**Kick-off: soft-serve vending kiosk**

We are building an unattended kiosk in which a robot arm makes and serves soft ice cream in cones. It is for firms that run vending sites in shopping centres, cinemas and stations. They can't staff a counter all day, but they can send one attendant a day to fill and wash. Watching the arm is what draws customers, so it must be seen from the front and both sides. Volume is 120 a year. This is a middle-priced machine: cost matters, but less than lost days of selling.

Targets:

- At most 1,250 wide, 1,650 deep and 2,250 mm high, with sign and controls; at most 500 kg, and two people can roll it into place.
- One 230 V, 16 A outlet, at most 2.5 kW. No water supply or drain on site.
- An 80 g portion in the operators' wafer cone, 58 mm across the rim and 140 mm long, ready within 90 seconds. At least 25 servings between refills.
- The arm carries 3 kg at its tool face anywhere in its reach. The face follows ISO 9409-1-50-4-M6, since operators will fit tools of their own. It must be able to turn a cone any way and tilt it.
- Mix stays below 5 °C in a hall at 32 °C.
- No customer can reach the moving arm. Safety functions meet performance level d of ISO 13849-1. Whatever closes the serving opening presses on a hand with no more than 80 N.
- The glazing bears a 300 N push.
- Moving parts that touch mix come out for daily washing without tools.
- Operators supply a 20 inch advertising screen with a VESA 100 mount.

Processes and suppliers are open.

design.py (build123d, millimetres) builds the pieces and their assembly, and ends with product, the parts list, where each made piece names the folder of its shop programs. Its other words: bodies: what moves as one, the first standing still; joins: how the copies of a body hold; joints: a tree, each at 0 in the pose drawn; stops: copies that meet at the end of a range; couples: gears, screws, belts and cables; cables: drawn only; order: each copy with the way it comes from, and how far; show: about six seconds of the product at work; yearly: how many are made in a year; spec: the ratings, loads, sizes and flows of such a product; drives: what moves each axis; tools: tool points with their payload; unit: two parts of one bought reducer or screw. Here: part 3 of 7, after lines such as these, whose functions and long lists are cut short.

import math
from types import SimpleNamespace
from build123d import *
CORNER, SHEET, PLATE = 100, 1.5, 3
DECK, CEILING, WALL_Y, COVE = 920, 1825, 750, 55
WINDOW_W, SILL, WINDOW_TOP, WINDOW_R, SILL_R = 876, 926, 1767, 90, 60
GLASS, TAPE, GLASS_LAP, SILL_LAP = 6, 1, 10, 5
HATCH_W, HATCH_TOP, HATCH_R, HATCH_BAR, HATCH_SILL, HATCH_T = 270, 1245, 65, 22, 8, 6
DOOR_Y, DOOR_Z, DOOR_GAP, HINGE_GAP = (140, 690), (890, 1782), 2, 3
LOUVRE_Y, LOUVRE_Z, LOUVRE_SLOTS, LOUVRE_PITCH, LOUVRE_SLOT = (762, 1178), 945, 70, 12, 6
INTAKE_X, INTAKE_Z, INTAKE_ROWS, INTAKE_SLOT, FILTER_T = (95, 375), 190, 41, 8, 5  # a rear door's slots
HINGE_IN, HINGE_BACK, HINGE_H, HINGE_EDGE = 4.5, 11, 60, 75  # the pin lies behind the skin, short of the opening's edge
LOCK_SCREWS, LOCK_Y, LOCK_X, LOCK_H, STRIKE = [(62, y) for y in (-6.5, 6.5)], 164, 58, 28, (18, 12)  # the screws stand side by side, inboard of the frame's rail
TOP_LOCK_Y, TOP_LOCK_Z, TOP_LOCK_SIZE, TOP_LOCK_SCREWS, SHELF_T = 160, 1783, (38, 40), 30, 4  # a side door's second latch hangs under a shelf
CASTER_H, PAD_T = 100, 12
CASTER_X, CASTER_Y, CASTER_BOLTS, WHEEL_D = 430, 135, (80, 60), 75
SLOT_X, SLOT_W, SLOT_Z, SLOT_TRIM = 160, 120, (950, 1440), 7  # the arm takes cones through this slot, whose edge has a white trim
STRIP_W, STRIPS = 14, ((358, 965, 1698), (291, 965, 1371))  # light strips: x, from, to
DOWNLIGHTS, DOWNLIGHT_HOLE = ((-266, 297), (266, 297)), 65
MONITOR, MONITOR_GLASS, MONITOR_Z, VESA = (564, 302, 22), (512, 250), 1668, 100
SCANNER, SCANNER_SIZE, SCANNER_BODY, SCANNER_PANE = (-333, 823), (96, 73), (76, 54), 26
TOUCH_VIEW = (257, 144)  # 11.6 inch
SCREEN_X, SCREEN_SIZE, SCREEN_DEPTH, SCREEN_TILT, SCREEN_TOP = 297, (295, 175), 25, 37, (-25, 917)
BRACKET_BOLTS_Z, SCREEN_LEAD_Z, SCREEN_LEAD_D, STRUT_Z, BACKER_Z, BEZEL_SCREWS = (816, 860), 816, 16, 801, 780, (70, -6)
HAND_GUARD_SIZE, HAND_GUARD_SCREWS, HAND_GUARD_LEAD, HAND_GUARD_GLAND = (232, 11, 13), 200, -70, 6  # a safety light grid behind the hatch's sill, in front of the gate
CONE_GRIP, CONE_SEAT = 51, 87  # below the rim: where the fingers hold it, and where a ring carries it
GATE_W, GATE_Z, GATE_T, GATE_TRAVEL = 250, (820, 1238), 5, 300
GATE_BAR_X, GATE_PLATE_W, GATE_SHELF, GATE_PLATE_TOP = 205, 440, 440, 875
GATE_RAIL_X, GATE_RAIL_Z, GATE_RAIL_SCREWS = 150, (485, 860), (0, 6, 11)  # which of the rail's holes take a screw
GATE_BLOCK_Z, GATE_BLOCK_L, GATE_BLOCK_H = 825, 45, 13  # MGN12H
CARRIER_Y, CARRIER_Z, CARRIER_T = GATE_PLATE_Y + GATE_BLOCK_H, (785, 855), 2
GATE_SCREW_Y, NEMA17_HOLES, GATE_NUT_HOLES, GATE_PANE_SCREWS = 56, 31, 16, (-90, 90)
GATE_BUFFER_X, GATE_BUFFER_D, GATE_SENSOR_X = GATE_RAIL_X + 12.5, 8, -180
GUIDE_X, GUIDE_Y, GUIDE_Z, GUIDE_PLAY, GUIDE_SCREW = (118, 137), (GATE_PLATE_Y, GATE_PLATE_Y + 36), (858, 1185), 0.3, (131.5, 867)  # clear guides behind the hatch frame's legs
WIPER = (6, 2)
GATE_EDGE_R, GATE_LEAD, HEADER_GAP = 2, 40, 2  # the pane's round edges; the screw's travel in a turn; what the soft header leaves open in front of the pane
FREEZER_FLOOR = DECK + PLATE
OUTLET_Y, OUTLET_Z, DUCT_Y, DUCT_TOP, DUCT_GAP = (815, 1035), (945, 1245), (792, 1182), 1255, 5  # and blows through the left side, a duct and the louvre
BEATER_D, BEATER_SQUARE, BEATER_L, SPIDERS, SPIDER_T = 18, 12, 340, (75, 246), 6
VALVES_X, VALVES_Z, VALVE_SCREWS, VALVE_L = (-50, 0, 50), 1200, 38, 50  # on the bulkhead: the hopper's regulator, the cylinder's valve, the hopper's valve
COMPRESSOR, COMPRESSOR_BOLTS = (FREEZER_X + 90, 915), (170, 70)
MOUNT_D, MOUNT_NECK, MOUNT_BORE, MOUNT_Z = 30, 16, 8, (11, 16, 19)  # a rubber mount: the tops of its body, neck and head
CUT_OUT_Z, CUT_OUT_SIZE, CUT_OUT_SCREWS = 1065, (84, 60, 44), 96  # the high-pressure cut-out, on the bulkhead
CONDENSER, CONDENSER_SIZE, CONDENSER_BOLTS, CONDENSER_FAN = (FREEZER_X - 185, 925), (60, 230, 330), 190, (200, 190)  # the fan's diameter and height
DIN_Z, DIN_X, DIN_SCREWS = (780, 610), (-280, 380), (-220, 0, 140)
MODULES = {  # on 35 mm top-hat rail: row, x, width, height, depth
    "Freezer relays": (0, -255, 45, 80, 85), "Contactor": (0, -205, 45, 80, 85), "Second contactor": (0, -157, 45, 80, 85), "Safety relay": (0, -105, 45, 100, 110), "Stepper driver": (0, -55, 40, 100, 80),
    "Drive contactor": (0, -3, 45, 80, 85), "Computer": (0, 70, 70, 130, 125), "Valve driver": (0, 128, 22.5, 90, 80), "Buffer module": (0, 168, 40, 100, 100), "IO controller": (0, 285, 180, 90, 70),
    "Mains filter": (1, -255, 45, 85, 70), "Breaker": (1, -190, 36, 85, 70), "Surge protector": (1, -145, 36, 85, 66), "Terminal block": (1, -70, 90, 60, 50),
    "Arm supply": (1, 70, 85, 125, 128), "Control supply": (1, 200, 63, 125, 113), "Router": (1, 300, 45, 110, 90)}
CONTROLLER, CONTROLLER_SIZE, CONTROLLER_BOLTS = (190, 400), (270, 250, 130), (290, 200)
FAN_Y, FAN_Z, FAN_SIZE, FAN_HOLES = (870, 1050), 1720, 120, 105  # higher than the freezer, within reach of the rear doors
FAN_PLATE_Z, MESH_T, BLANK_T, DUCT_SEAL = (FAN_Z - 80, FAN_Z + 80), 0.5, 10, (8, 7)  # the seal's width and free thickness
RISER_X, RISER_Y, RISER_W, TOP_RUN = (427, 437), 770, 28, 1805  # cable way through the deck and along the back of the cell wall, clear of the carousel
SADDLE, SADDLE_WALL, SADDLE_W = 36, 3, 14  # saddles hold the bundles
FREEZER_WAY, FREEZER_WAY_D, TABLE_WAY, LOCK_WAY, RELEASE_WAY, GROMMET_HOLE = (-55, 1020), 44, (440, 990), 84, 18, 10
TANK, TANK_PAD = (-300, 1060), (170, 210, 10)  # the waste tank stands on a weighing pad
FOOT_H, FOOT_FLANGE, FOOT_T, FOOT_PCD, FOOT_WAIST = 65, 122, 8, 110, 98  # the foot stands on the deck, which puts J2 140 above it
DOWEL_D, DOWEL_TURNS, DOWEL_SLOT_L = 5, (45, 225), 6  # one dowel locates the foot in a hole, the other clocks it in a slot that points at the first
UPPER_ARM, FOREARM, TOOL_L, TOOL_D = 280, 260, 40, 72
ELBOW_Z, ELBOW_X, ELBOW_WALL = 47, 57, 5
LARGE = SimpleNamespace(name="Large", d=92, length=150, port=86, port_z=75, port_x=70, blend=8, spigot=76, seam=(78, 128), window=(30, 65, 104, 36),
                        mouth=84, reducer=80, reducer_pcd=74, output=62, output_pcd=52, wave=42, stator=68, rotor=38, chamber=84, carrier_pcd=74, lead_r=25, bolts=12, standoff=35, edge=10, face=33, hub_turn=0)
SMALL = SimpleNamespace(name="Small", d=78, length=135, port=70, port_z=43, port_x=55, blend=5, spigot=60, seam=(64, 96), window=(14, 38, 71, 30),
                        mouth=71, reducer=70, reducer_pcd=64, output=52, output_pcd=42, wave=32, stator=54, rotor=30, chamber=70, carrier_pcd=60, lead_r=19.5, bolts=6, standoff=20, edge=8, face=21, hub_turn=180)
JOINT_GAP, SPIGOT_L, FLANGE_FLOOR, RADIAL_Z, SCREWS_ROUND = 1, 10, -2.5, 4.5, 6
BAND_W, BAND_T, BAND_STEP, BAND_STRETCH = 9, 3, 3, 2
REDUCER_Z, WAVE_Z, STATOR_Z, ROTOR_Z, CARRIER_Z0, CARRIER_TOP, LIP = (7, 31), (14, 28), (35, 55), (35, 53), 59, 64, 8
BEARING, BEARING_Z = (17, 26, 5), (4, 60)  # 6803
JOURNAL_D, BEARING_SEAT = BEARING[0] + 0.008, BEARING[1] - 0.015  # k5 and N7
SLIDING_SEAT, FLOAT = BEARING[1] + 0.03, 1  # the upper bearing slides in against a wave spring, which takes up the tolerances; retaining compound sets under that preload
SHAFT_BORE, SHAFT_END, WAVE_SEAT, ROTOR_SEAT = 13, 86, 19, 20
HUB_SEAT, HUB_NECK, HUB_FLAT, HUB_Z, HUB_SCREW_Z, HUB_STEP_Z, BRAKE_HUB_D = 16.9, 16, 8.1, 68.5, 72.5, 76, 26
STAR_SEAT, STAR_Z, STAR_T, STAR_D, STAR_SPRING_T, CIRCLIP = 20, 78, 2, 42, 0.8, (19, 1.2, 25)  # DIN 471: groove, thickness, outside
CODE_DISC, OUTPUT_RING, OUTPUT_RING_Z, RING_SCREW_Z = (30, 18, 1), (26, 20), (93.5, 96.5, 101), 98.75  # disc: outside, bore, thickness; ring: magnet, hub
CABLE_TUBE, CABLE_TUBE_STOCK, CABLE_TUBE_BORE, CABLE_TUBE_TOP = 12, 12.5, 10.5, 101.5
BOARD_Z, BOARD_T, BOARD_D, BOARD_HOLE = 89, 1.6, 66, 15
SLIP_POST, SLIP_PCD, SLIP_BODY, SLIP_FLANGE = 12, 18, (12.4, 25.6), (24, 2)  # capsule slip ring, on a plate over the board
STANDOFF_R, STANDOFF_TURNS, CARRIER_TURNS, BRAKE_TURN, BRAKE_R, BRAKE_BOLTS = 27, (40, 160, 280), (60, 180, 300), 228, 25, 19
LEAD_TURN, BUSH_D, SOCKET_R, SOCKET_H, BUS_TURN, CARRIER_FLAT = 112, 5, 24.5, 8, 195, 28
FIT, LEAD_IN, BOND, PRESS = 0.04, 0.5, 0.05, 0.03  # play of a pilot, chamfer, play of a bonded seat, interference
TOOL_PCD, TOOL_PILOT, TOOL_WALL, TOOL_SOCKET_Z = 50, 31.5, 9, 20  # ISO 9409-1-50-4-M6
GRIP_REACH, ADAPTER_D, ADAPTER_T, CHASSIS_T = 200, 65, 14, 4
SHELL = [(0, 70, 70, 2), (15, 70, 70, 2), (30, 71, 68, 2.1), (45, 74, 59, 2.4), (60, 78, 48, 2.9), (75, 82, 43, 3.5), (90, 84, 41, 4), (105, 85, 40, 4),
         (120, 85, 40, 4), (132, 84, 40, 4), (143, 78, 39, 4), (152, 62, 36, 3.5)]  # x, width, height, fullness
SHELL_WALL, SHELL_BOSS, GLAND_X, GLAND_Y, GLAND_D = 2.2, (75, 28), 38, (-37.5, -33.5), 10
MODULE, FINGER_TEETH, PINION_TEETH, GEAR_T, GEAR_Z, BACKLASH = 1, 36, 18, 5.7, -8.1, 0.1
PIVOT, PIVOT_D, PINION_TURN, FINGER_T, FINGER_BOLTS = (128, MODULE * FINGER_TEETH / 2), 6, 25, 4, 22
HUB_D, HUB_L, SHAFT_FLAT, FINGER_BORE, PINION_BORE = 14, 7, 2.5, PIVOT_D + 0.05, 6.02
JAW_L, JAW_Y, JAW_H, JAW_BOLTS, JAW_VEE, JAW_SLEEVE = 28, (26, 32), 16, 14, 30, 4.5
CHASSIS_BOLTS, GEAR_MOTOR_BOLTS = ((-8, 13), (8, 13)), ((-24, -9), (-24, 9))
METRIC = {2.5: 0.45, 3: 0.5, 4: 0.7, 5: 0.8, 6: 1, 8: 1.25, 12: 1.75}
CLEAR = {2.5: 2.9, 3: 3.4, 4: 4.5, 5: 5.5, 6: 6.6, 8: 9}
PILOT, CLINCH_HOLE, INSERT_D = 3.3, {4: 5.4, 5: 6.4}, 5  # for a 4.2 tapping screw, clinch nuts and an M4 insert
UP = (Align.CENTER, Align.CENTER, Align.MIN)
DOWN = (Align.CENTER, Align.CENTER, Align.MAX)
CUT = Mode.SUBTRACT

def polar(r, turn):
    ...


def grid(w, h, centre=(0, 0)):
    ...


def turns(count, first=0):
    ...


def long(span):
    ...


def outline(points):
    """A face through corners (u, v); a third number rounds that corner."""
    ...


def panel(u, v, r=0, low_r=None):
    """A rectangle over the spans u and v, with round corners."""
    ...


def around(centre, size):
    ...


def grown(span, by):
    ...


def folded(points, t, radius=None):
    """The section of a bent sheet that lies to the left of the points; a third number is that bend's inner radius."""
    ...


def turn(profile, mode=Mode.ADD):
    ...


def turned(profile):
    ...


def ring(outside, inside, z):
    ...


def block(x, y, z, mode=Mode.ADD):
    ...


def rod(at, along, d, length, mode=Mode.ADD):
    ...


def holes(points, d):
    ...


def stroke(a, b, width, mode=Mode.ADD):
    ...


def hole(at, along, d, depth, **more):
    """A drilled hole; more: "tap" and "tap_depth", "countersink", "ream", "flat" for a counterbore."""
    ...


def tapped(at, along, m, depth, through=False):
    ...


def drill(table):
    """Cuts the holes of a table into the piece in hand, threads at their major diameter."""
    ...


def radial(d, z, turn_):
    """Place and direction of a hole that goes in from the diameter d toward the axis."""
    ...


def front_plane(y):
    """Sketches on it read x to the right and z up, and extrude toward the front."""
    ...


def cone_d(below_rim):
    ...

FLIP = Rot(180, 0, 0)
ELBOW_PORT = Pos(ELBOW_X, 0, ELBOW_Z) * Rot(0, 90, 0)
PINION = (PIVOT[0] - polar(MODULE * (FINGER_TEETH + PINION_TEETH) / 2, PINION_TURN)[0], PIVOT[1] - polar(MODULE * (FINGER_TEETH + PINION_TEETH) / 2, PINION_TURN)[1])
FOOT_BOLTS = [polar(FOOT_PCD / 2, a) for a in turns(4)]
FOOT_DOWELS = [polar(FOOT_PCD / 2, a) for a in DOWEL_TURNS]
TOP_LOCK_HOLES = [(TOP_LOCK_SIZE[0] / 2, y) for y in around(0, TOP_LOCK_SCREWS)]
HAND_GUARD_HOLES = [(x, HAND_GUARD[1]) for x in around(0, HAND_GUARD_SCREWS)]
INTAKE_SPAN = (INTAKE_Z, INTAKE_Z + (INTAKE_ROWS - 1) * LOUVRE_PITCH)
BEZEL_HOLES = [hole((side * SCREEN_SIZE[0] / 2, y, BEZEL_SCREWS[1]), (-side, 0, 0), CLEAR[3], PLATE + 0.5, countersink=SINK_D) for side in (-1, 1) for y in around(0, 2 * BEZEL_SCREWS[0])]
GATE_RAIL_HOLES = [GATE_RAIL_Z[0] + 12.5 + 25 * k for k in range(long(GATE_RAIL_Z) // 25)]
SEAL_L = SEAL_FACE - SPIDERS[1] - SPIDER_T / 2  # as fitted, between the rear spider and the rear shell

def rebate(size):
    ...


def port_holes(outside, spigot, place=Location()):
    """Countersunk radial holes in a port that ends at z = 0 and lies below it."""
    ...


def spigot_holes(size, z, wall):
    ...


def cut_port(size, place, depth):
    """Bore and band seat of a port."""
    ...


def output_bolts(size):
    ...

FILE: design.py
def elbow_skin(z0, x1, less=0):
    r = LARGE.port / 2 - less
    with BuildPart() as part:
        with BuildSketch(Plane.XZ):
            with BuildLine():
                Polyline((0, ELBOW_Z + r), (0, z0), (-r, z0), (-r, ELBOW_Z))
                RadiusArc((-r, ELBOW_Z), (0, ELBOW_Z + r), r)
            make_face()
        revolve(axis=Axis.Z)
        with BuildSketch(Plane.YZ):
            with Locations((0, ELBOW_Z)):
                Circle(SMALL.port / 2 - less - 2 * bool(less))
        extrude(amount=x1)
        if not less:
            fillet([e for e in part.edges() if 20 < e.center().X < r + 1 and e.center().Z > BAND_W and e.geom_type != GeomType.LINE], 3)
    return part.part


ELBOW_HOLES = port_holes(rebate(LARGE), LARGE.spigot, FLIP) + port_holes(rebate(SMALL), SMALL.spigot, ELBOW_PORT)
ELBOW_CORE = ELBOW_WALL + 1.5  # the core leaves stock in both ports


def make_elbow():
    with BuildPart() as part:
        add(elbow_skin(0, ELBOW_X))
        add(elbow_skin(-1, ELBOW_X + 1, ELBOW_CORE), mode=CUT)
        cut_port(LARGE, FLIP, SPIGOT_L + 0.5)
        cut_port(SMALL, ELBOW_PORT, SPIGOT_L + 0.5)
        drill(ELBOW_HOLES)
    return part.part


def link_profile(size, length):
    """A tube with a spigot at each end, bored thin between them."""
    outside, spigot, bore, end = size.port - 2, size.spigot - FIT, size.spigot - 10, length + SPIGOT_L
    thin = outside - 4
    ramp = 1.4 * (thin - bore)
    return [(bore, -SPIGOT_L, LEAD_IN), (spigot, -SPIGOT_L, LEAD_IN), (spigot, 0), (outside, 0), (outside, length), (spigot, length), (spigot, end, LEAD_IN), (bore, end, LEAD_IN),
            (bore, length + 1), (thin, length + 1 - ramp), (thin, ramp - 1), (bore, -1)]


def link_holes(size, length):
    return spigot_holes(size, -RADIAL_Z, 5) + spigot_holes(size, length + RADIAL_Z, 5)


UPPER_TUBE, FOREARM_TUBE = UPPER_ARM - 2 * LARGE.port_x, FOREARM - ELBOW_X - SMALL.port_x


def make_upper_arm_tube():
    with BuildPart() as part:
        turn(link_profile(LARGE, UPPER_TUBE))
        drill(link_holes(LARGE, UPPER_TUBE))
    return part.part


def make_forearm_tube():
    with BuildPart() as part:
        turn(link_profile(SMALL, FOREARM_TUBE))
        drill(link_holes(SMALL, FOREARM_TUBE))
    return part.part


FOOT_PROFILE = [(LARGE.d - 8, 0, LEAD_IN), (FOOT_FLANGE, 0, LEAD_IN), (FOOT_FLANGE, FOOT_T, 2), (FOOT_WAIST, FOOT_T), (LARGE.d, FOOT_H - 12), (LARGE.d, FOOT_H, LEAD_IN),
                (LARGE.spigot, FOOT_H, LEAD_IN), (LARGE.spigot, FOOT_H - 14), (LARGE.d - 8, FOOT_H - 18)]
FOOT_HOLES = [*(hole((x, y, FOOT_T), (0, 0, -1), CLEAR[6], FOOT_T + 1) for x, y in FOOT_BOLTS), *port_holes(LARGE.d, LARGE.spigot, Pos(0, 0, FOOT_H))]
DOWEL_HOLE = hole((*FOOT_DOWELS[0], 0), (0, 0, 1), DOWEL_D - 0.2, FOOT_T + 1, ream=DOWEL_D + 0.02)


def dowel_slot(under=0):
    with BuildSketch() as sketch:
        with Locations(FOOT_DOWELS[1]):
            SlotOverall(DOWEL_SLOT_L - under, DOWEL_D + FIT - under, rotation=DOWEL_TURNS[1])
    return sketch.face()


def make_arm_foot():
    slot = dowel_slot()
    with BuildPart() as part:
        turn(FOOT_PROFILE)
        drill([*FOOT_HOLES, DOWEL_HOLE])
        extrude(slot, FOOT_T, mode=CUT)
    return part.part


TOOL_BOLTS, TOOL_DOWEL = [polar(TOOL_PCD / 2, a) for a in turns(4, 45)], polar(TOOL_PCD / 2, 90)
TOOL_PROFILE = [(0, TOOL_L - TOOL_WALL), (SMALL.spigot, TOOL_L - TOOL_WALL), (SMALL.spigot, 0, LEAD_IN), (rebate(SMALL), 0), (rebate(SMALL), BAND_W), (TOOL_D, BAND_W), (TOOL_D, TOOL_L, 1),
                (TOOL_PILOT, TOOL_L, LEAD_IN), (TOOL_PILOT, TOOL_L - 6), (0, TOOL_L - 6)]
TOOL_HOLES = [*(tapped((x, y, TOOL_L), (0, 0, -1), 6, TOOL_WALL, through=True) for x, y in TOOL_BOLTS), hole((*TOOL_DOWEL, TOOL_L), (0, 0, -1), 5.8, TOOL_WALL + 1, ream=6),
              tapped(*radial(TOOL_D, TOOL_SOCKET_Z, 180), 8, 6.5, through=True), *port_holes(rebate(SMALL), SMALL.spigot, FLIP)]


def make_tool_flange():
    with BuildPart() as part:
        turn(TOOL_PROFILE)
        drill(TOOL_HOLES)
    return part.part


# ---------------------------------------------------------------- Arm: inside a joint
def flange_profile(size):
    spigot, pilot, top = size.spigot - FIT, size.wave + 2.4 - FIT, BEARING_Z[0] + BEARING[2]
    return [(spigot - 11, -SPIGOT_L, LEAD_IN), (spigot, -SPIGOT_L, LEAD_IN), (spigot, 0), (rebate(size), 0), (rebate(size), 3, LEAD_IN), (size.output - 1, 3), (size.output - 1, REDUCER_Z[0]),
            (pilot, REDUCER_Z[0]), (pilot, top, LEAD_IN), (BEARING_SEAT, top, LEAD_IN), (BEARING_SEAT, BEARING_Z[0]), (BEARING[1] - 3, BEARING_Z[0]), (BEARING[1] - 3, BEARING_Z[0] - 1),
            (CABLE_TUBE, BEARING_Z[0] - 1), (CABLE_TUBE, FLANGE_FLOOR), (spigot - 11, FLANGE_FLOOR)]


def flange_holes(size):
    return [*(hole((x, y, REDUCER_Z[0]), (0, 0, -1), CLEAR[3], REDUCER_Z[0] - FLANGE_FLOOR + 1) for x, y in output_bolts(size)), *spigot_holes(size, -RADIAL_Z, 5.5)]


def output_flange(size):
    with BuildPart() as part:
        turn(flange_profile(size))
        drill(flange_holes(size))
    return part.part


def make_large_flange():
    return output_flange(LARGE)


def make_small_flange():
    return output_flange(SMALL)


def carrier_profile(size):
    pilot, low, seat = size.stator - LIP - FIT, CARRIER_Z0 - 3, BEARING_Z[1] + BEARING[2] + FLOAT
    return [(SLIDING_SEAT, low, LEAD_IN), (pilot, low, LEAD_IN), (pilot, CARRIER_Z0), (size.chamber - 2, CARRIER_Z0), (size.chamber - 2, CARRIER_TOP, LEAD_IN), (BEARING[1] + 5, CARRIER_TOP),
            (BEARING[1] + 5, seat + 1.5, LEAD_IN), (BEARING[1] - 5, seat + 1.5), (BEARING[1] - 5, seat), (SLIDING_SEAT, seat)]


BRAKE = Rot(0, 0, BRAKE_TURN) * Pos(BRAKE_R, 0, CARRIER_TOP)


def carrier_holes(size):
    down, thick = (0, 0, -1), CARRIER_TOP - CARRIER_Z0
    return [*(hole((*polar(size.carrier_pcd / 2, a), CARRIER_TOP), down, CLEAR[3], thick + 1) for a in CARRIER_TURNS),
            *(tapped((*polar(STANDOFF_R, a), CARRIER_TOP), down, 3, thick + 3, through=True) for a in STANDOFF_TURNS),
            *(tapped((BRAKE * Pos(0, y, 0)).position, down, 2.5, thick + 3, through=True) for y in around(0, BRAKE_BOLTS)),
            hole((*polar(size.lead_r, LEAD_TURN), CARRIER_TOP), down, BUSH_D, thick + 4)]


def carrier(size):
    with BuildPart() as part:
        turn(carrier_profile(size))
        if size is SMALL:  # the bus cable passes this flat
            block((CARRIER_FLAT, size.d), around(0, size.d), (0, size.length), CUT)
        drill(carrier_holes(size))
    return part.part


def make_large_carrier():
    return carrier(LARGE)


def make_small_carrier():
    return carrier(SMALL)


SHAFT_PROFILE = [(SHAFT_BORE, BEARING_Z[0]), (JOURNAL_D, BEARING_Z[0], LEAD_IN), (JOURNAL_D, BEARING_Z[0] + BEARING[2]), (WAVE_SEAT + PRESS, BEARING_Z[0] + BEARING[2], 0.3), (WAVE_SEAT + PRESS, WAVE_Z[1]),
                 (23, WAVE_Z[1]), (23, ROTOR_Z[0]), (ROTOR_SEAT - BOND, ROTOR_Z[0]), (ROTOR_SEAT - BOND, BEARING_Z[1], 0.3), (JOURNAL_D, BEARING_Z[1]), (JOURNAL_D, BEARING_Z[1] + BEARING[2] + 0.5),
                 (HUB_SEAT - FIT, BEARING_Z[1] + BEARING[2] + 1), (HUB_SEAT - FIT, HUB_STEP_Z), (HUB_NECK - 0.2, HUB_STEP_Z), (HUB_NECK - 0.2, SHAFT_END, 0.3), (SHAFT_BORE, SHAFT_END)]


def make_rotor_shaft():
    with BuildPart() as part:
        turn(SHAFT_PROFILE)
        block((HUB_FLAT, HUB_SEAT), around(0, HUB_SEAT), (HUB_Z + 1, SHAFT_END), CUT)  # for the brake hub's set screw
    return part.part


# Ground in one set-up: the seat that is pressed into the flange up to the collar, and the length that stands in the rotor shaft
TUBE_ROUNDS = [(CABLE_TUBE + PRESS, FLANGE_FLOOR, BEARING_Z[0] - 1), (CABLE_TUBE - 0.1, BEARING_Z[0] - 1, CABLE_TUBE_TOP)]
TUBE_END = FLANGE_FLOOR - 2


def make_cable_tube():
    with BuildPart() as part:
        steps = [(d, z) for d, *span in [(CABLE_TUBE_STOCK, TUBE_END, FLANGE_FLOOR), *TUBE_ROUNDS] for z in span]
        turn([(CABLE_TUBE_BORE, TUBE_END), *steps, (CABLE_TUBE_BORE, CABLE_TUBE_TOP)])
    return part.part


# The star is not keyed: a spring presses it on the hub's shoulder, and it slips at 0.8 N m (large) or 0.25 N m (small) when the pin catches it at speed
CIRCLIP_Z = STAR_Z + STAR_T + STAR_SPRING_T
CIRCLIP_GROOVE, DISC_Z = (CIRCLIP_Z - 0.1, CIRCLIP_Z + CIRCLIP[1]), SHAFT_END - CODE_DISC[2]

BRAKE_HUB = [(HUB_SEAT, HUB_Z, 0.3), (BRAKE_HUB_D, HUB_Z, LEAD_IN), (BRAKE_HUB_D, STAR_Z), (STAR_SEAT, STAR_Z),
             (STAR_SEAT, CIRCLIP_GROOVE[0]), (CIRCLIP[0], CIRCLIP_GROOVE[0]), (CIRCLIP[0], CIRCLIP_GROOVE[1]), (STAR_SEAT, CIRCLIP_GROOVE[1]),
             (STAR_SEAT, DISC_Z, 0.3), (CODE_DISC[1] - BOND, DISC_Z), (CODE_DISC[1] - BOND, SHAFT_END, 0.2), (HUB_NECK, SHAFT_END), (HUB_NECK, HUB_STEP_Z), (HUB_SEAT, HUB_STEP_Z)]
HUB_HOLES = [tapped(*radial(BRAKE_HUB_D, HUB_SCREW_Z, 0), 3, (BRAKE_HUB_D - HUB_SEAT) / 2, through=True)]


def make_brake_hub():
    with BuildPart() as part:
        turn(BRAKE_HUB)
        drill(HUB_HOLES)
    return part.part


def make_brake_star():
    with BuildPart() as part:
        with BuildSketch():
            Circle(STAR_D / 2 - 5.5)
            for a in turns(6):
                stroke(polar(STAR_SEAT / 2 + 3, a), polar(STAR_D / 2 - 2.5, a), 5)
            Circle(STAR_SEAT / 2 + 0.1, mode=CUT)
        extrude(amount=STAR_T)
    return part.part


BOARD_SCREWS = [polar(STANDOFF_R, a) for a in STANDOFF_TURNS]
SLIP_SCREWS = [polar(SLIP_PCD / 2, a) for a in STANDOFF_TURNS]


def make_slip_ring_plate():
    with BuildPart() as part:
        with BuildSketch():
            Circle(SLIP_FLANGE[0] / 2 + 0.5)
            for inner, outer in zip(SLIP_SCREWS, BOARD_SCREWS):
                stroke(inner, outer, 9)
            Circle(CABLE_TUBE / 2 - 0.5, mode=CUT)
            holes(BOARD_SCREWS, CLEAR[3])
            holes(SLIP_SCREWS, 2.5)
        extrude(amount=-PLATE)
    return part.part


def make_driver_board():
    with BuildPart() as part:
        with BuildSketch():
            Circle(BOARD_D / 2)
            Circle(BOARD_HOLE / 2, mode=CUT)
            add(panel((CARRIER_FLAT, BOARD_D), around(0, BOARD_D)), mode=CUT)  # the bus cable and its plug come up past this flat
            holes(BOARD_SCREWS, 3.2)
        extrude(amount=BOARD_T)
    return part.part


# ---------------------------------------------------------------- Gripper
ADAPTER_PROFILE = [(0, -5), (TOOL_PILOT - FIT, -5, LEAD_IN), (TOOL_PILOT - FIT, 0), (ADAPTER_D, 0), (ADAPTER_D, ADAPTER_T, LEAD_IN), (0, ADAPTER_T)]
ADAPTER_HOLES = [*(h for x, y in TOOL_BOLTS for h in (hole((x, y, ADAPTER_T), (0, 0, -1), CLEAR[6], ADAPTER_T + 1), hole((x, y, ADAPTER_T), (0, 0, -1), 11, 6.5, flat=True))),
                 hole((*TOOL_DOWEL, ADAPTER_T), (0, 0, -1), 5.8, ADAPTER_T + 1, ream=6.02),
                 *(tapped((z, -y, ADAPTER_T), (0, 0, -1), 4, 9) for y, z in CHASSIS_BOLTS), *(tapped(*radial(ADAPTER_D, ADAPTER_T / 2, a), 3, 7.5) for a in turns(2))]


def make_gripper_adapter():
    with BuildPart() as part:
        turn(ADAPTER_PROFILE)
        drill(ADAPTER_HOLES)
    return part.part


PIVOTS = [(PIVOT[0], side * PIVOT[1]) for side in (1, -1)]
MOTOR_BOLTS = [(PINION[0] + x, PINION[1] + y) for x, y in GEAR_MOTOR_BOLTS]


def make_gripper_chassis():
    x, y = SHELL_BOSS
    half = [(ADAPTER_T - 1, 20), (x - 25, 20, 10), (x - 10, y + 5, 10), (PIVOT[0] + 12, y + 5, 12)]
    with BuildPart() as part:
        extrude(Plane.XZ * folded([(ADAPTER_T, 20), (ADAPTER_T, -CHASSIS_T / 2), (PIVOT[0] + 20, -CHASSIS_T / 2)], CHASSIS_T), 40, both=True)
        extrude(outline(half + [(p[0], -p[1], *p[2:]) for p in half[::-1]]), 30, both=True, mode=Mode.INTERSECT)
        with BuildSketch():
            for places, d in (([(x, y), (x, -y)], 3), (PIVOTS, 5), (MOTOR_BOLTS, CLEAR[3]), ([PINION], 9)):
                with Locations(*places):
                    Circle(d / 2)
        extrude(amount=CHASSIS_T, both=True, mode=CUT)
        for y, z in CHASSIS_BOLTS:
            rod((ADAPTER_T, y, z), (1, 0, 0), CLEAR[4], CHASSIS_T, CUT)
    return part.part


def shell_body(rows, wall, side):
    """Half of the gripper's flowing body, lofted through superellipses; with a wall, the room inside it."""
    sections = []
    for x, width, height, n in rows:
        rays = [polar((abs(math.cos(math.radians(a))) ** n + abs(math.sin(math.radians(a))) ** n) ** (-1 / n), a) for a in range(0, 181, 15)]
        arc = [(c * (width / 2 - wall), s * (height / 2 - wall)) for c, s in rays]
        points = [Vector(x, y, side * round(z, 6)) for y, z in arc]
        points[0].Z = points[-1].Z = -side * bool(wall)
        sections.append(Wire([Edge.make_spline(points, [Vector(0, 0, side), Vector(0, 0, -side)], scale=False), Edge.make_line(points[-1], points[0])]))
    return Solid.make_loft(sections)


def shell(side):
    x, y = SHELL_BOSS
    room = [(-1, *SHELL[0][1:]), *SHELL[1:-1], (SHELL[-1][0] - SHELL_WALL, 67, 37, 3.7)]
    with BuildPart() as part:
        add(shell_body(SHELL, 0, side))
        add(shell_body(room, SHELL_WALL, side), mode=CUT)
        with BuildSketch(Plane.YZ):  # seat on the adapter
            add(Face(Wire.make_circle(ADAPTER_D / 2 + 1.2)) & panel(around(0, 12), sorted((0, side * 40))))
        extrude(amount=ADAPTER_T)
        rod((-1, 0, 0), (1, 0, 0), ADAPTER_D, ADAPTER_T + 2, CUT)
        add(Solid.make_cylinder(4.5, 30, Plane((x, side * y, side * CHASSIS_T / 2), z_dir=(0, 0, side))) & shell_body(SHELL, SHELL_WALL / 2, side))
        rod((x, side * y, 0), (0, 0, side), CLEAR[3], 30, CUT)
        rod((x, side * y, side * (CHASSIS_T / 2 + 4)), (0, 0, side), 6, 30, CUT)
        drill([hole((ADAPTER_T / 2, 0, side * (SHELL[0][2] / 2 + 0.2)), (0, 0, -side), CLEAR[3], 5, countersink=7.6)])
        rod((ADAPTER_T / 2, 0, side * (SHELL[0][2] / 2 + 0.2)), (0, 0, side), 7.6, 3, CUT)
        with BuildSketch(front_plane(GLAND_Y[1])):  # half of the gland's seat
            add(Face(Wire.make_circle(GLAND_D / 2 + 3)).translate((GLAND_X, 0)) & panel((0, GRIP_REACH), sorted((0, side * 40))))
        extrude(amount=long(GLAND_Y))
        rod((GLAND_X, 0, 0), (0, -1, 0), GLAND_D, 50, CUT)
        rod((GLAND_X, 0, 0), (0, -1, 0), GLAND_D + 5, -GLAND_Y[1], CUT)
        if side < 0:  # the fingers swing in this mouth
            block((PIVOT[0] + 2, GRIP_REACH), around(0, 100), (GEAR_Z - FINGER_T - 0.8, 1), CUT)
    return part.part


def make_upper_shell():
    return shell(1)


def make_lower_shell():
    return shell(-1)


def gear_outline(teeth):
    """Involute teeth at 20 degrees, one of them on +x."""
    pitch = MODULE * teeth / 2
    base, root, tip = pitch * math.cos(math.radians(20)), pitch - 1.25 * MODULE, pitch + MODULE
    involute = lambda r: math.tan(a := math.acos(min(base / r, 1))) - a
    half = lambda r: math.degrees((math.pi * MODULE / 2 - BACKLASH) / (2 * pitch) + involute(pitch) - involute(r))
    radii = [max(base, root) + (tip - max(base, root)) * k / 4 for k in range(5)]
    with BuildSketch() as sketch:
        with BuildLine():
            for a in turns(teeth):
                for side in (-1, 1):
                    Spline(*[polar(r, a + side * half(r)) for r in radii])
                    if base > root:
                        Line(polar(root, a + side * half(root)), polar(base, a + side * half(base)))
                ThreePointArc(polar(tip, a - half(tip)), polar(tip, a), polar(tip, a + half(tip)))
                ThreePointArc(polar(root, a + half(root)), polar(root, a + 180 / teeth), polar(root, a + 360 / teeth - half(root)))
        make_face()
    return sketch.face()


def gear_blank(teeth, bore, hub=0):
    return [(bore, -hub, 0.3), *[(HUB_D, -hub, LEAD_IN), (HUB_D, 0)] * bool(hub), (MODULE * (teeth + 2), 0), (MODULE * (teeth + 2), GEAR_T), (bore, GEAR_T, 0.3)]


QUARTER_TOOTH = 90 / FINGER_TEETH  # by this the two finger gears, both the same way up, come into mesh
GEAR_HOLES = [tapped((*polar(FINGER_BOLTS / 2, a), GEAR_T), (0, 0, -1), 3, GEAR_T, through=True) for a in turns(2, QUARTER_TOOTH)]
PINION_HOLES = [tapped(*radial(HUB_D, -HUB_L / 2, 0), 3, (HUB_D - PINION_BORE) / 2, through=True)]


def spur_gear(teeth, bore, table, hub=0):
    with BuildPart() as part:
        extrude(gear_outline(teeth), GEAR_T, dir=(0, 0, 1))
        if hub:
            turn([(0, -hub), (HUB_D, -hub, LEAD_IN), (HUB_D, 0), (0, 0)])
        turn([(0, -hub), (bore + 0.6, -hub), (bore, 0.3 - hub), (bore, GEAR_T - 0.3), (bore + 0.6, GEAR_T), (0, GEAR_T)], CUT)
        drill(table)
    return part.part


def make_finger_gear():
    return spur_gear(FINGER_TEETH, FINGER_BORE, GEAR_HOLES)


def make_pinion():
    """A set screw in its hub bears on the flat of the motor's shaft."""
    return spur_gear(PINION_TEETH, PINION_BORE, PINION_HOLES, HUB_L)


JAW_SCREWS = [(GRIP_REACH - PIVOT[0] + x, JAW_Y[0] - PIVOT[1]) for x in around(0, JAW_BOLTS)]


def make_finger():
    with BuildPart() as part:
        with BuildSketch():
            stroke((-FINGER_BOLTS / 2, 0), (FINGER_BOLTS / 2 + 12, 0), 16)
            stroke((FINGER_BOLTS / 2 + 12, 0), JAW_SCREWS[0], 12)
            stroke(*JAW_SCREWS, 12)
            holes([(0, 0)], PIVOT_D + 0.5)
            holes([(x, 0) for x in around(0, FINGER_BOLTS)], CLEAR[3])
            holes(JAW_SCREWS, 3)
        extrude(amount=FINGER_T / 2, both=True)
    return part.part


def make_jaw_pad():
    """Two lips in a V that tapers like the cone; drawn round the cone's axis."""
    slope = math.tan(math.radians(JAW_VEE))
    with BuildPart() as part:
        for z in (GEAR_Z, GEAR_Z + JAW_H):
            apex = cone_d(CONE_GRIP - z) / 2 / math.cos(math.radians(JAW_VEE))
            lip = apex - slope * JAW_L / 2
            with BuildSketch(Plane.XY.offset(z)):
                add(outline([(0, apex), (JAW_L / 2, lip, 1), (JAW_L / 2, JAW_Y[1], 3), (-JAW_L / 2, JAW_Y[1], 3), (-JAW_L / 2, lip, 1)]))
        loft()
        for x in around(0, JAW_BOLTS):
            rod((x, JAW_Y[0], GEAR_Z), (0, 0, 1), JAW_SLEEVE, JAW_H, CUT)
    return part.part


# ---------------------------------------------------------------- Bought parts, to their outside sizes
FASTENERS = {  # name: standard, thread, length
    "Screw M2.5x5": ("ISO4762", 2.5, 5), "Screw M2.5x8": ("ISO4762", 2.5, 8), "Screw M3x5": ("ISO4762", 3, 5),
    "Screw M3x6": ("ISO4762", 3, 6), "Screw M3x8": ("ISO4762", 3, 8), "Screw M3x10": ("ISO4762", 3, 10), "Screw M3x16": ("ISO4762", 3, 16),
    "Screw M3x20": ("ISO4762", 3, 20), "Screw M3x30": ("ISO4762", 3, 30), "Screw M4x30": ("ISO4762", 4, 30), "Screw M4x40": ("ISO4762", 4, 40), "Screw M5x8": ("ISO4762", 5, 8), "Screw M5x12": ("ISO4762", 5, 12),
    "Screw M6x16": ("ISO4762", 6, 16), "Screw M6x20": ("ISO4762", 6, 20), "Screw M6x35": ("ISO4762", 6, 35), "Caster bolt": ("ISO4017", 8, 12),
    "Button screw M3x8": ("ISO7380", 3, 8), "Button screw M4x6": ("ISO7380", 4, 6), "Button screw M4x8": ("ISO7380", 4, 8), "Button screw M4x10": ("ISO7380", 4, 10), "Button screw M5x16": ("ISO7380", 5, 16),
    "Countersunk M3x8": ("ISO10642", 3, 8), "Countersunk M3x12": ("ISO10642", 3, 12), "Set screw": ("ISO4026", 3, 4),
    "Tapping screw": ("TAPPING", 4.2, 9.5), "Long tapping screw": ("TAPPING", 4.2, 13), "Door stud": ("ROD", 8, 45)}
HEADS = {2.5: 4.5, 3: 5.5, 4: 7, 5: 8.5, 6: 10}
PANEL_NUTS = {12: (1, 17, 4), 16: (1.5, 22, 5), 22: (1.5, 28, 6)}  # thread: pitch, across flats, height
SET_SCREW_L = FASTENERS["Set screw"][2]
SENSOR_SEAT = 7


def hexagon(across_flats, z, mode=Mode.ADD):
    extrude(Plane.XY.offset(z[0]) * outline([polar(across_flats / math.sqrt(3), a) for a in turns(6)]), long(z), mode=mode)


def make_screw(name):
    standard, d, length = FASTENERS[name]
    tip = [(0, -length), (0.2 * d, -length), (d, 0.8 * d - length)] if standard == "TAPPING" else [(0, -length), (d, -length, 0.1 * d)]
    head = {"ISO4762": [(d, 0), (HEADS.get(d), 0), (HEADS.get(d), d, 0.08 * d), (0, d)], "ISO7380": [(d, 0), (1.9 * d, 0), (1.9 * d, 0.08 * d), (1.6 * d, 0.3 * d), (0.8 * d, 0.55 * d), (0, 0.55 * d)],
            "ISO10642": [(d, -0.62 * d), (2.24 * d, 0), (0, 0)], "TAPPING": [(d, 0), (8, 0), (8, 2), (5.2, 3.5), (0, 3.5)]}.get(standard, [(d, 0), (0, 0)])
    with BuildPart() as part:
        turn(tip + head)
        if standard == "ISO4017":
            hexagon(13, (0, 5.3))
        elif standard != "ROD":
            hexagon((0.5 if standard == "ISO4026" else 0.62) * d, (head[-1][1] - 0.4 * d, head[-1][1]), CUT)
    return part.part


def make_nut(d, across_flats, height):
    with BuildPart() as part:
        hexagon(across_flats, (0, height))
        rod((0, 0, 0), (0, 0, 1), d, height, CUT)
    return part.part


def make_knurled_nut(d):
    return turned([(d, 0), (2 * d, 0), (2 * d, 1.3 * d), (4 * d, 1.3 * d), (4 * d, 2.3 * d), (d, 2.3 * d)])


def make_clinch_nut(d, body):
    return turned([(d, -0.9), (CLINCH_HOLE[d], -0.9), (CLINCH_HOLE[d], 0), (body, 0), (body, 2), (d, 2)])


def make_pin(d, length):
    return turned([(0, 0), (d, 0, 0.5), (d, length, 0.5), (0, length)])


def make_o_ring(bore, cord):
    with BuildPart() as part:
        Torus((bore + cord) / 2, cord / 2)
    return part.part


def make_standoff(length, male, d=3, across_flats=5):
    with BuildPart() as part:
        hexagon(across_flats, (0, length))
        rod((0, 0, 0), (0, 0, -1), d, male)
        rod((0, 0, length), (0, 0, -1), d, 7, CUT)
    return part.part


def female(d, points, z0, z1):
    return [{"male": False, "d": d, "pitch": METRIC[d], "from": [x, y, z0], "to": [x, y, z1]} for x, y in points]


def male(d, z0, z1, pitch=None):
    return [{"male": True, "d": d, "pitch": pitch or METRIC[d], "from": [0, 0, z0], "to": [0, 0, z1]}]


def pierce(points, d, z):
    for x, y in points:
        rod((x, y, z[0]), (0, 0, 1), d, long(z), CUT)


def make_caster_fork():
    with BuildPart() as part:
        with BuildSketch():
            RectangleRounded(CASTER_BOLTS[0] + 20, CASTER_BOLTS[1] + 20, 8)
            holes(grid(*CASTER_BOLTS), CLEAR[8])
        extrude(amount=-3)
        rod((0, 0, -3), (0, 0, -1), 62, 14)
        axle = WHEEL_D / 2 - CASTER_H
        extrude(Plane.YZ * outline([(24, -17), (-24, -17), (-32, axle - 12, 8), (-8, axle - 12, 8)]), 19, both=True)
        block(around(0, 32), around(0, 100), (-CASTER_H, -21), CUT)
        rod((-22, -20, axle), (1, 0, 0), 10, 44)
    return part.part


def make_caster_wheel():
    return turned([(10.2, -15), (WHEEL_D, -15, 3), (WHEEL_D, 15, 3), (10.2, 15)])


def make_levelling_foot():
    with BuildPart() as part:
        turn([(0, 0), (50, 0), (50, 6), (22, 16), (12, 16), (12, 130, 1), (0, 130)])
        hexagon(19, (16, 24))
    return part.part


def make_hinge_frame():
    """z is the pin; the door lies along +x and opens toward -y."""
    post = -HINGE_BACK - DOOR_GAP
    with BuildPart() as part:
        rod((0, 0, -HINGE_H / 2), (0, 0, 1), 8, HINGE_H)
        extrude(outline([(1, -1), (12, 10), (7, 19), (post + 3, 19), (post + 3, 30), (post, 30), (post, 16), (5, 16), (8, 10.5), (-1, 1)]), HINGE_H / 2, both=True)
        block(around(0, 26), around(0, 26), around(0, HINGE_H / 2), CUT)
        rod((0, 0, -HINGE_H / 2), (0, 0, 1), 4, HINGE_H)
    return part.part


def make_hinge_leaf():
    z = around(0, HINGE_H / 2 - 0.4)
    with BuildPart() as part:
        turn(ring(8, 4.1, z))
        block((-6, 10), (-HINGE_IN, -2.5), z)
    return part.part


def make_door_lock():
    with BuildPart() as part:
        block((0, 40), around(0, 22), (0, LOCK_H))
        block((0, STRIKE[0] + 3), around(0, PLATE + 4), around(LOCK_H / 2, STRIKE[1] + 4), CUT)  # the mouth leaves the strike 2 all round
        block((40, 70), around(0, 24), (0, 2))
        pierce(LOCK_SCREWS, CLEAR[4], (0, 2))
    return part.part


def make_top_lock():
    depth, width = TOP_LOCK_SIZE
    with BuildPart() as part:
        block((0, depth), around(0, 20), (0, LOCK_H))
        block((0, STRIKE[0] + 3), around(0, 12), around(LOCK_H / 2, 12), CUT)
        block((0, depth), around(0, width - 1), (0, 2))
        pierce(TOP_LOCK_HOLES, CLEAR[4], (0, 2))
    return part.part


def make_striker_pin():
    return turned([(4, 0), (8, 0), (8, 9), (5, 9), (5, 13), (8, 13), (4, STRIKE[0]), (0, STRIKE[0]), (0, 7), (4, 7)])


def make_filter_mat():
    with BuildPart() as part:
        extrude(front_plane(SHEET) * panel(grown(INTAKE_X, 12), grown(INTAKE_SPAN, 15), 5), -FILTER_T)
    return part.part


def make_insect_mesh():
    with BuildPart() as part:
        extrude(Plane.YZ * panel(grown(LOUVRE_Y, 10), grown((LOUVRE_Z, LOUVRE_Z + (LOUVRE_SLOTS - 1) * LOUVRE_PITCH), 13)), MESH_T)
    return part.part


def make_duct_seal():
    """On the freezer's side, round the condenser's outlet; the duct's edge presses it in."""
    width, free = DUCT_SEAL
    y, top = grown(DUCT_Y, 2), DUCT_TOP + (width - SHEET) / 2
    with BuildPart() as part:
        with BuildSketch(Plane.YZ):
            add(panel(y, (FREEZER_FLOOR, top)))
            add(panel(grown(y, -width), (DECK, top - width)), mode=CUT)
        extrude(amount=-free)
    return part.part


def make_hand_guard():
    length, width, height = HAND_GUARD_SIZE
    with BuildPart() as part:
        Box(length, width, height, align=UP)
        block(around(0, length - 6), around(0, width - 4), (height - 0.5, height), CUT)  # its window looks up
        rod((HAND_GUARD_LEAD, 0, 0), (0, 0, -1), HAND_GUARD_GLAND, 6)
        pierce([(x, 0) for x, _ in HAND_GUARD_HOLES], 3, (0, 6))
    return part.part


def make_soft_header():
    """Behind the hatch frame's arch, it fills the room between the frame and the gate's pane."""
    with BuildPart() as part:
        with BuildSketch(front_plane(SHEET)):
            for inward, mode in ((GLASS_LAP + 0.5, Mode.ADD), (HATCH_BAR, CUT)):
                add(panel(around(0, HATCH_W - 2 * inward), (SILL, HATCH_TOP - inward), HATCH_R - inward, 0), mode=mode)
            add(panel(around(0, HATCH_W), (SILL, GUIDE_Z[1] + 1)), mode=CUT)
        extrude(amount=SHEET + HEADER_GAP + GATE_T - CARRIER_Y)
    return part.part


def make_cable_saddle():
    """The bundle runs along x."""
    with BuildPart() as part:
        extrude(Plane.YZ * panel(around(0, SADDLE), (0, SADDLE), 4, 0), SADDLE_W / 2, both=True)
        extrude(Plane.YZ * panel(around(0, SADDLE - 2 * SADDLE_WALL), (SADDLE_WALL, SADDLE - SADDLE_WALL), 1), SADDLE_W / 2, both=True, mode=CUT)
    return part.part


def make_panel_unit(face, body, proud, depth, r, body_r=2):
    """A unit that clips into a cut-out: its bezel stands toward +z, its body lies behind the sheet."""
    with BuildPart() as part:
        extrude(panel(around(0, face[0]), around(0, face[1]), r), proud)
        extrude(panel(around(0, body[0] - 0.2), around(0, body[1] - 0.2), body_r), -depth)
        for side in (-1, 1):  # catches
            edge = body[1] / 2
            extrude(Plane.YZ * outline([(side * (edge - 1), -SHEET), (side * (edge + 0.5), -SHEET), (side * (edge - 1), -SHEET - 8)]), 4, both=True)
    return part.part


def make_scanner():
    with BuildPart() as part:
        add(make_panel_unit(SCANNER_SIZE, SCANNER_BODY, 3, 45, 8))
        with BuildSketch(Plane.XY.offset(3)):  # four panes and a pilot lamp
            with GridLocations(SCANNER_PANE + 3, SCANNER_PANE + 3, 2, 2):
                RectangleRounded(SCANNER_PANE, SCANNER_PANE, 2)
            with Locations((SCANNER_SIZE[0] / 2 - 10, SCANNER_PANE - 3)):
                Circle(3)
        extrude(amount=-1.5, mode=CUT)
    return part.part


def make_round_unit(face, body, proud, depth):
    """A unit whose threaded barrel goes through the sheet, with a nut behind."""
    return turned([(0, -depth), (body - 3, -depth), (body - 3, -15), (body, -15, 0.5), (body, 0), (face, 0), (face, proud, proud / 4), (0, proud)])


def make_downlight():
    barrel = DOWNLIGHT_HOLE - 0.2
    return turned([(0, -28), (barrel, -28), (barrel, -SHEET - 6), (barrel + 1.2, -SHEET), (barrel, -SHEET), (barrel, 0), (82, 0), (82, 3, 1), (0, 3)])


def make_stop_button():
    return turned([(0, 8), (10, 8), (10, 12), (18, 12), (18, 18, 2), (0, 18)])


def make_light_strip(length):
    with BuildPart() as part:
        with BuildSketch():
            SlotOverall(length - 0.4, STRIP_W - 0.4, rotation=90)
        extrude(amount=-SHEET)
        block(around(0, STRIP_W + 16), around(0, length + 16), (-SHEET - 16, -SHEET))
    return part.part


def make_display(size):
    with BuildPart() as part:
        Box(*size, 1, align=DOWN)
    return part.part


def make_monitor():
    with BuildPart() as part:
        extrude(panel(around(0, MONITOR[0]), around(0, MONITOR[1]), 4), MONITOR[2])
        block(around(0, MONITOR_GLASS[0]), around(0, MONITOR_GLASS[1]), (MONITOR[2] - 1, MONITOR[2]), CUT)
        pierce(grid(VESA, VESA), 4, (0, 10))
    return part.part


def make_touch_panel():
    with BuildPart() as part:
        extrude(panel(around(0, SCREEN_SIZE[0]), around(0, SCREEN_SIZE[1]), 10), PLATE)
        extrude(panel(around(0, SCREEN_SIZE[0] - 6.4), around(0, SCREEN_SIZE[1] - 6.4), 7), -12)
        for h in BEZEL_HOLES:
            rod(h["at"], h["along"], 3, 10, CUT)
        block(around(0, TOUCH_VIEW[0]), around(0, TOUCH_VIEW[1]), (PLATE - 1, PLATE), CUT)
    return part.part


def make_fan():
    with BuildPart() as part:
        extrude(panel(around(0, FAN_SIZE), around(0, FAN_SIZE), 6), 25)
        turn(ring(FAN_SIZE - 6, 42, (3, 25)), CUT)
        for a in turns(4, 45):
            extrude(Rot(0, 0, a) * outline([(2, 23), (23, 2), (55, 6), (40, 39), (6, 55)]), 3, mode=CUT)
        pierce(grid(FAN_HOLES, FAN_HOLES), CLEAR[4], (0, 25))
    return part.part


def make_sensor(length, width, height, screws):
    with BuildPart() as part:
        Box(width, length, height, align=UP)
        pierce([(0, y) for y in around(0, screws)], CLEAR[3], (0, height))
        pierce([(0, y) for y in around(0, screws)], 6, (SENSOR_SEAT, height))
    return part.part


def make_gate_rail():
    """MGN12"""
    with BuildPart() as part:
        block(around(0, 12), GATE_RAIL_Z, (0, 8))
        for side in (-1, 1):
            block(sorted((side * 5, side * 6)), GATE_RAIL_Z, (4, 6), CUT)
        pierce([(0, z) for z in GATE_RAIL_HOLES], 3.5, (0, 8))
        pierce([(0, z) for z in GATE_RAIL_HOLES], 6, (3.5, 8))
    return part.part


def make_gate_block():
    with BuildPart() as part:
        block(around(0, 27), around(0, GATE_BLOCK_L), (3, GATE_BLOCK_H))
        block(around(0, 12.1), around(0, GATE_BLOCK_L), (3, 8.05), CUT)
        for side in (-1, 1):
            block(sorted((side * 5.05, side * 6.1)), around(0, GATE_BLOCK_L), (4.05, 5.95))
        pierce(grid(20, 20), 3, (GATE_BLOCK_H - 3.5, GATE_BLOCK_H))
    return part.part


def make_gate_buffer():
    return turned([(0, -4), (3, -4), (3, 0), (GATE_BUFFER_D, 0), (GATE_BUFFER_D, 10, 1), (0, 10)])


def make_slot_wiper():
    with BuildPart() as part:
        Box(2 * GUIDE_X[0] - 1, *WIPER, align=UP)
    return part.part


def make_gate_motor():
    with BuildPart() as part:
        extrude(panel(around(0, 42), around(0, 42), 5), -48)
        rod((0, 0, -48), (0, 0, -1), 40, 30)  # the brake
        rod((0, 0, 0), (0, 0, 1), 22, 2)
        rod((0, 0, 2), (0, 0, -1), 8.1, 22, CUT)
        pierce(grid(NEMA17_HOLES, NEMA17_HOLES), 3, (-4.5, 0))
    return part.part


def make_gate_screw():
    return turned([(0, -19.9), (8, -19.9), (8, CARRIER_Z[0] + 15 - GATE_SHELF, 0.5), (0, CARRIER_Z[0] + 15 - GATE_SHELF)])


def make_gate_nut():
    with BuildPart() as part:
        turn([(8.1, 0), (22, 0), (22, -5), (10.2, -5), (10.2, -15), (8.1, -15)])
        pierce([(x, 0) for x in around(0, GATE_NUT_HOLES)], 3, (-5, 0))
    return part.part


def make_din_rail():
    """Top hat 35 x 7.5"""
    with BuildPart() as part:
        half = [(0, 13.5), (6.5, 13.5), (6.5, 17.5), (7.5, 17.5), (7.5, 12.5), (1, 12.5)]
        extrude(Plane.YZ.offset(DIN_X[0]) * outline(half + [(y, -z) for y, z in half[::-1]]), long(DIN_X))
        for x in DIN_SCREWS:
            rod((x, 0, 0), (0, 1, 0), CLEAR[4], 1, CUT)
    return part.part


def make_rail_unit(width, height, depth):
    with BuildPart() as part:
        block(around(0, width), (2, 0.7 * depth), around(0, height))
        block(around(0, width), (2, depth), around(0, 0.6 * height))
        block(around(0, width), (6.45, 7.5), around(0, 35.1), CUT)
        block(around(0, width), (0, 7.5), around(0, 33.8), CUT)
    return part.part


def make_module(name):
    return make_rail_unit(*MODULES[name][2:])


THICK_GROMMETS = {"Skin grommet": (SCREEN_LEAD_D, SHEET + 2 * PLATE), "Case grommet": (SCREEN_LEAD_D, 2 * PLATE), "Freezer grommet": (FREEZER_WAY_D, SHEET + PLATE)}


def make_grommet(d, t):
    return turned([(d - 4, -t - 2), (d + 4, -t - 2, 0.8), (d + 4, -t), (d, -t), (d, 0), (d + 4, 0), (d + 4, 2, 0.8), (d - 4, 2)])


def make_riser_edging():
    with BuildPart() as part:
        for width, low, high, mode in ((RISER_W + 6, -SHEET - 1.5, -SHEET, Mode.ADD), (RISER_W, -SHEET, 0, Mode.ADD), (RISER_W + 6, 0, 1.5, Mode.ADD), (RISER_W - 3, -SHEET - 1.5, 1.5, CUT)):
            with BuildSketch(Plane.XY.offset(low)):
                stroke(*((x, 0) for x in RISER_X), width)
            extrude(amount=high - low, mode=mode)
    return part.part


def make_slot_trim():
    with BuildPart() as part:
        for by, y, mode in ((SLOT_TRIM, (-1.5, 0), Mode.ADD), (0, (0, SHEET), Mode.ADD), (SLOT_TRIM, (SHEET, SHEET + 1.5), Mode.ADD), (-1.5, (-1.5, SHEET + 1.5), CUT)):
            with BuildSketch(front_plane(y[1])):
                stroke(*((0, z) for z in grown(SLOT_Z, -SLOT_W / 2)), SLOT_W + 2 * by)
            extrude(amount=long(y), mode=mode)
    return part.part


def make_setting_block():
    with BuildPart() as part:
        block(around(0, 80), (0, GLASS), (0, SILL - SILL_LAP - DECK))
    return part.part


def make_lead_bush():
    return turned([(BUSH_D - 1, -8), (BUSH_D - BOND, -8), (BUSH_D - BOND, 0), (BUSH_D + 2, 0), (BUSH_D + 2, 0.8), (BUSH_D - 1, 0.8)])


def make_earth_lug():
    with BuildPart() as part:
        turn(ring(9, CLEAR[4], (0, 1)))
        block(around(0, 5), (3.5, 8), (0, 1))
        block(around(0, 5), (7, 16), (0, 5))
    return part.part


def make_arm_controller():
    width, height, depth = CONTROLLER_SIZE
    with BuildPart() as part:
        extrude(panel(around(0, width), around(0, height), 8), depth)
        block(around(0, CONTROLLER_BOLTS[0] + 16), around(0, CONTROLLER_BOLTS[1] + 20), (0, 2))
        pierce(grid(*CONTROLLER_BOLTS), CLEAR[4], (0, 2))
    return part.part


def make_tank_switch():
    with BuildPart() as part:
        extrude(panel(around(0, TANK_PAD[0]), around(0, TANK_PAD[1]), 15), TANK_PAD[2])
    return part.part


def make_waste_tank():
    with BuildPart() as part:
        extrude(panel(around(0, 190), around(0, 230), 25), 290)
        rod((0, -60, 290), (0, 0, 1), 55, 25)
        extrude(Plane.XY.offset(2) * panel(around(0, 186), around(0, 226), 23), 286, mode=CUT)
        rod((0, -60, 288), (0, 0, 1), 51, 27, CUT)
    return part.part


def make_drain():
    return turned([(11, -25), (14, -25), (14, -10), (16, -10), (16, SHEET), (24, SHEET), (24, 2 * SHEET), (11, 2 * SHEET)])


def make_compressor():
    with BuildPart() as part:
        with BuildSketch(Plane.XY.offset(5)):
            SlotOverall(140, 130)
        extrude(amount=180)
        fillet(part.faces().sort_by(Axis.Z)[-1].edges(), 55)
        extrude(panel(around(0, COMPRESSOR_BOLTS[0] + MOUNT_D), around(0, COMPRESSOR_BOLTS[1] + MOUNT_D), 10), 5)
        pierce(grid(*COMPRESSOR_BOLTS), MOUNT_NECK, (0, 5))
    return part.part


def make_rubber_mount():
    body, neck, head = MOUNT_Z
    return turned([(MOUNT_BORE, 0), (MOUNT_D, 0, 1), (MOUNT_D, body, 1), (MOUNT_NECK, body), (MOUNT_NECK, neck), (20, neck), (20, head, 1.5), (MOUNT_BORE, head)])


def make_mount_sleeve():
    """The nut clamps it on the base, and so doesn't squeeze the rubber under its flange."""
    head = MOUNT_Z[2]
    return turned([(CLEAR[5], 0), (MOUNT_BORE, 0), (MOUNT_BORE, head), (22, head), (22, head + 1), (CLEAR[5], head + 1)])


def make_pressure_cut_out():
    width, height, depth = CUT_OUT_SIZE
    with BuildPart() as part:
        extrude(panel(around(0, width), around(0, height), 4), depth)
        block(around(0, CUT_OUT_SCREWS + 12), around(0, 16), (0, 2))
        rod((0, 0, depth), (0, 0, 1), 8, 4)  # the reset button
        pierce([(x, 0) for x in around(0, CUT_OUT_SCREWS)], CLEAR[4], (0, 2))
    return part.part

def make_condenser():
    (depth, width, height), (fan, hub) = CONDENSER_SIZE, CONDENSER_FAN
    back = depth / 2
    with BuildPart() as part:
        block(around(0, depth), around(0, width), (0, height))
        for y in range(-100, 101, 10):
            block(around(0, depth), around(y, 8), (15, height - 15), CUT)
        block((back, 52), around(0, width - 10), (0, 5))
        rod((back, 0, hub), (1, 0, 0), fan + 10, 40)
        rod((back, 0, hub), (1, 0, 0), fan, 40, CUT)
        rod((back, 0, hub), (1, 0, 0), 60, 40)
        for a in turns(2):  # the motor's struts
            add(Pos(back + 38, 0, hub) * Rot(a / 2, 0, 0) * Box(4, 6, fan + 4, mode=Mode.PRIVATE))
        pierce([(40, y) for y in around(0, CONDENSER_BOLTS)], CLEAR[5], (0, 5))
    return part.part


def make_pipe_valve(head):
    """The pipe runs along y; head: the height of its coil or spring cap."""
    with BuildPart() as part:
        block(around(0, 20), around(0, VALVE_L), (0, 24))
        block(around(0, VALVE_SCREWS + 10), around(0, 16), (0, 2))
        rod((0, 0, 24), (0, 0, 1), 26, head)
        pierce([(x, 0) for x in around(0, VALVE_SCREWS)], CLEAR[4], (0, 2))
    return part.part


def make_plain_bush(bore, outside, length):
    """z = 0 is the underside of its flange."""
    return turned([(bore + 0.1, -length), (outside + BOND, -length, LEAD_IN), (outside + BOND, 0), (outside + 4, 0), (outside + 4, 2), (bore + 0.1, 2)])


def make_shaft_seal():
    """A rubber bellows, stretched on the shaft and backed by the rear spider, presses its face ring on the rear shell. It is fitted 3 shorter than its free length, and drawn 0.3 into the shell."""
    bore, face = BEATER_D - 0.7, SEAL_L + 0.3
    return turned([(bore, 0), (28, 0), (28, 2.5), (24, 3), (31, 5.5), (26, 8), (32, 9), (32, face, 0.5), (24, face), (22, 9), (22, 8), (27, 5.5), (bore, 3)])
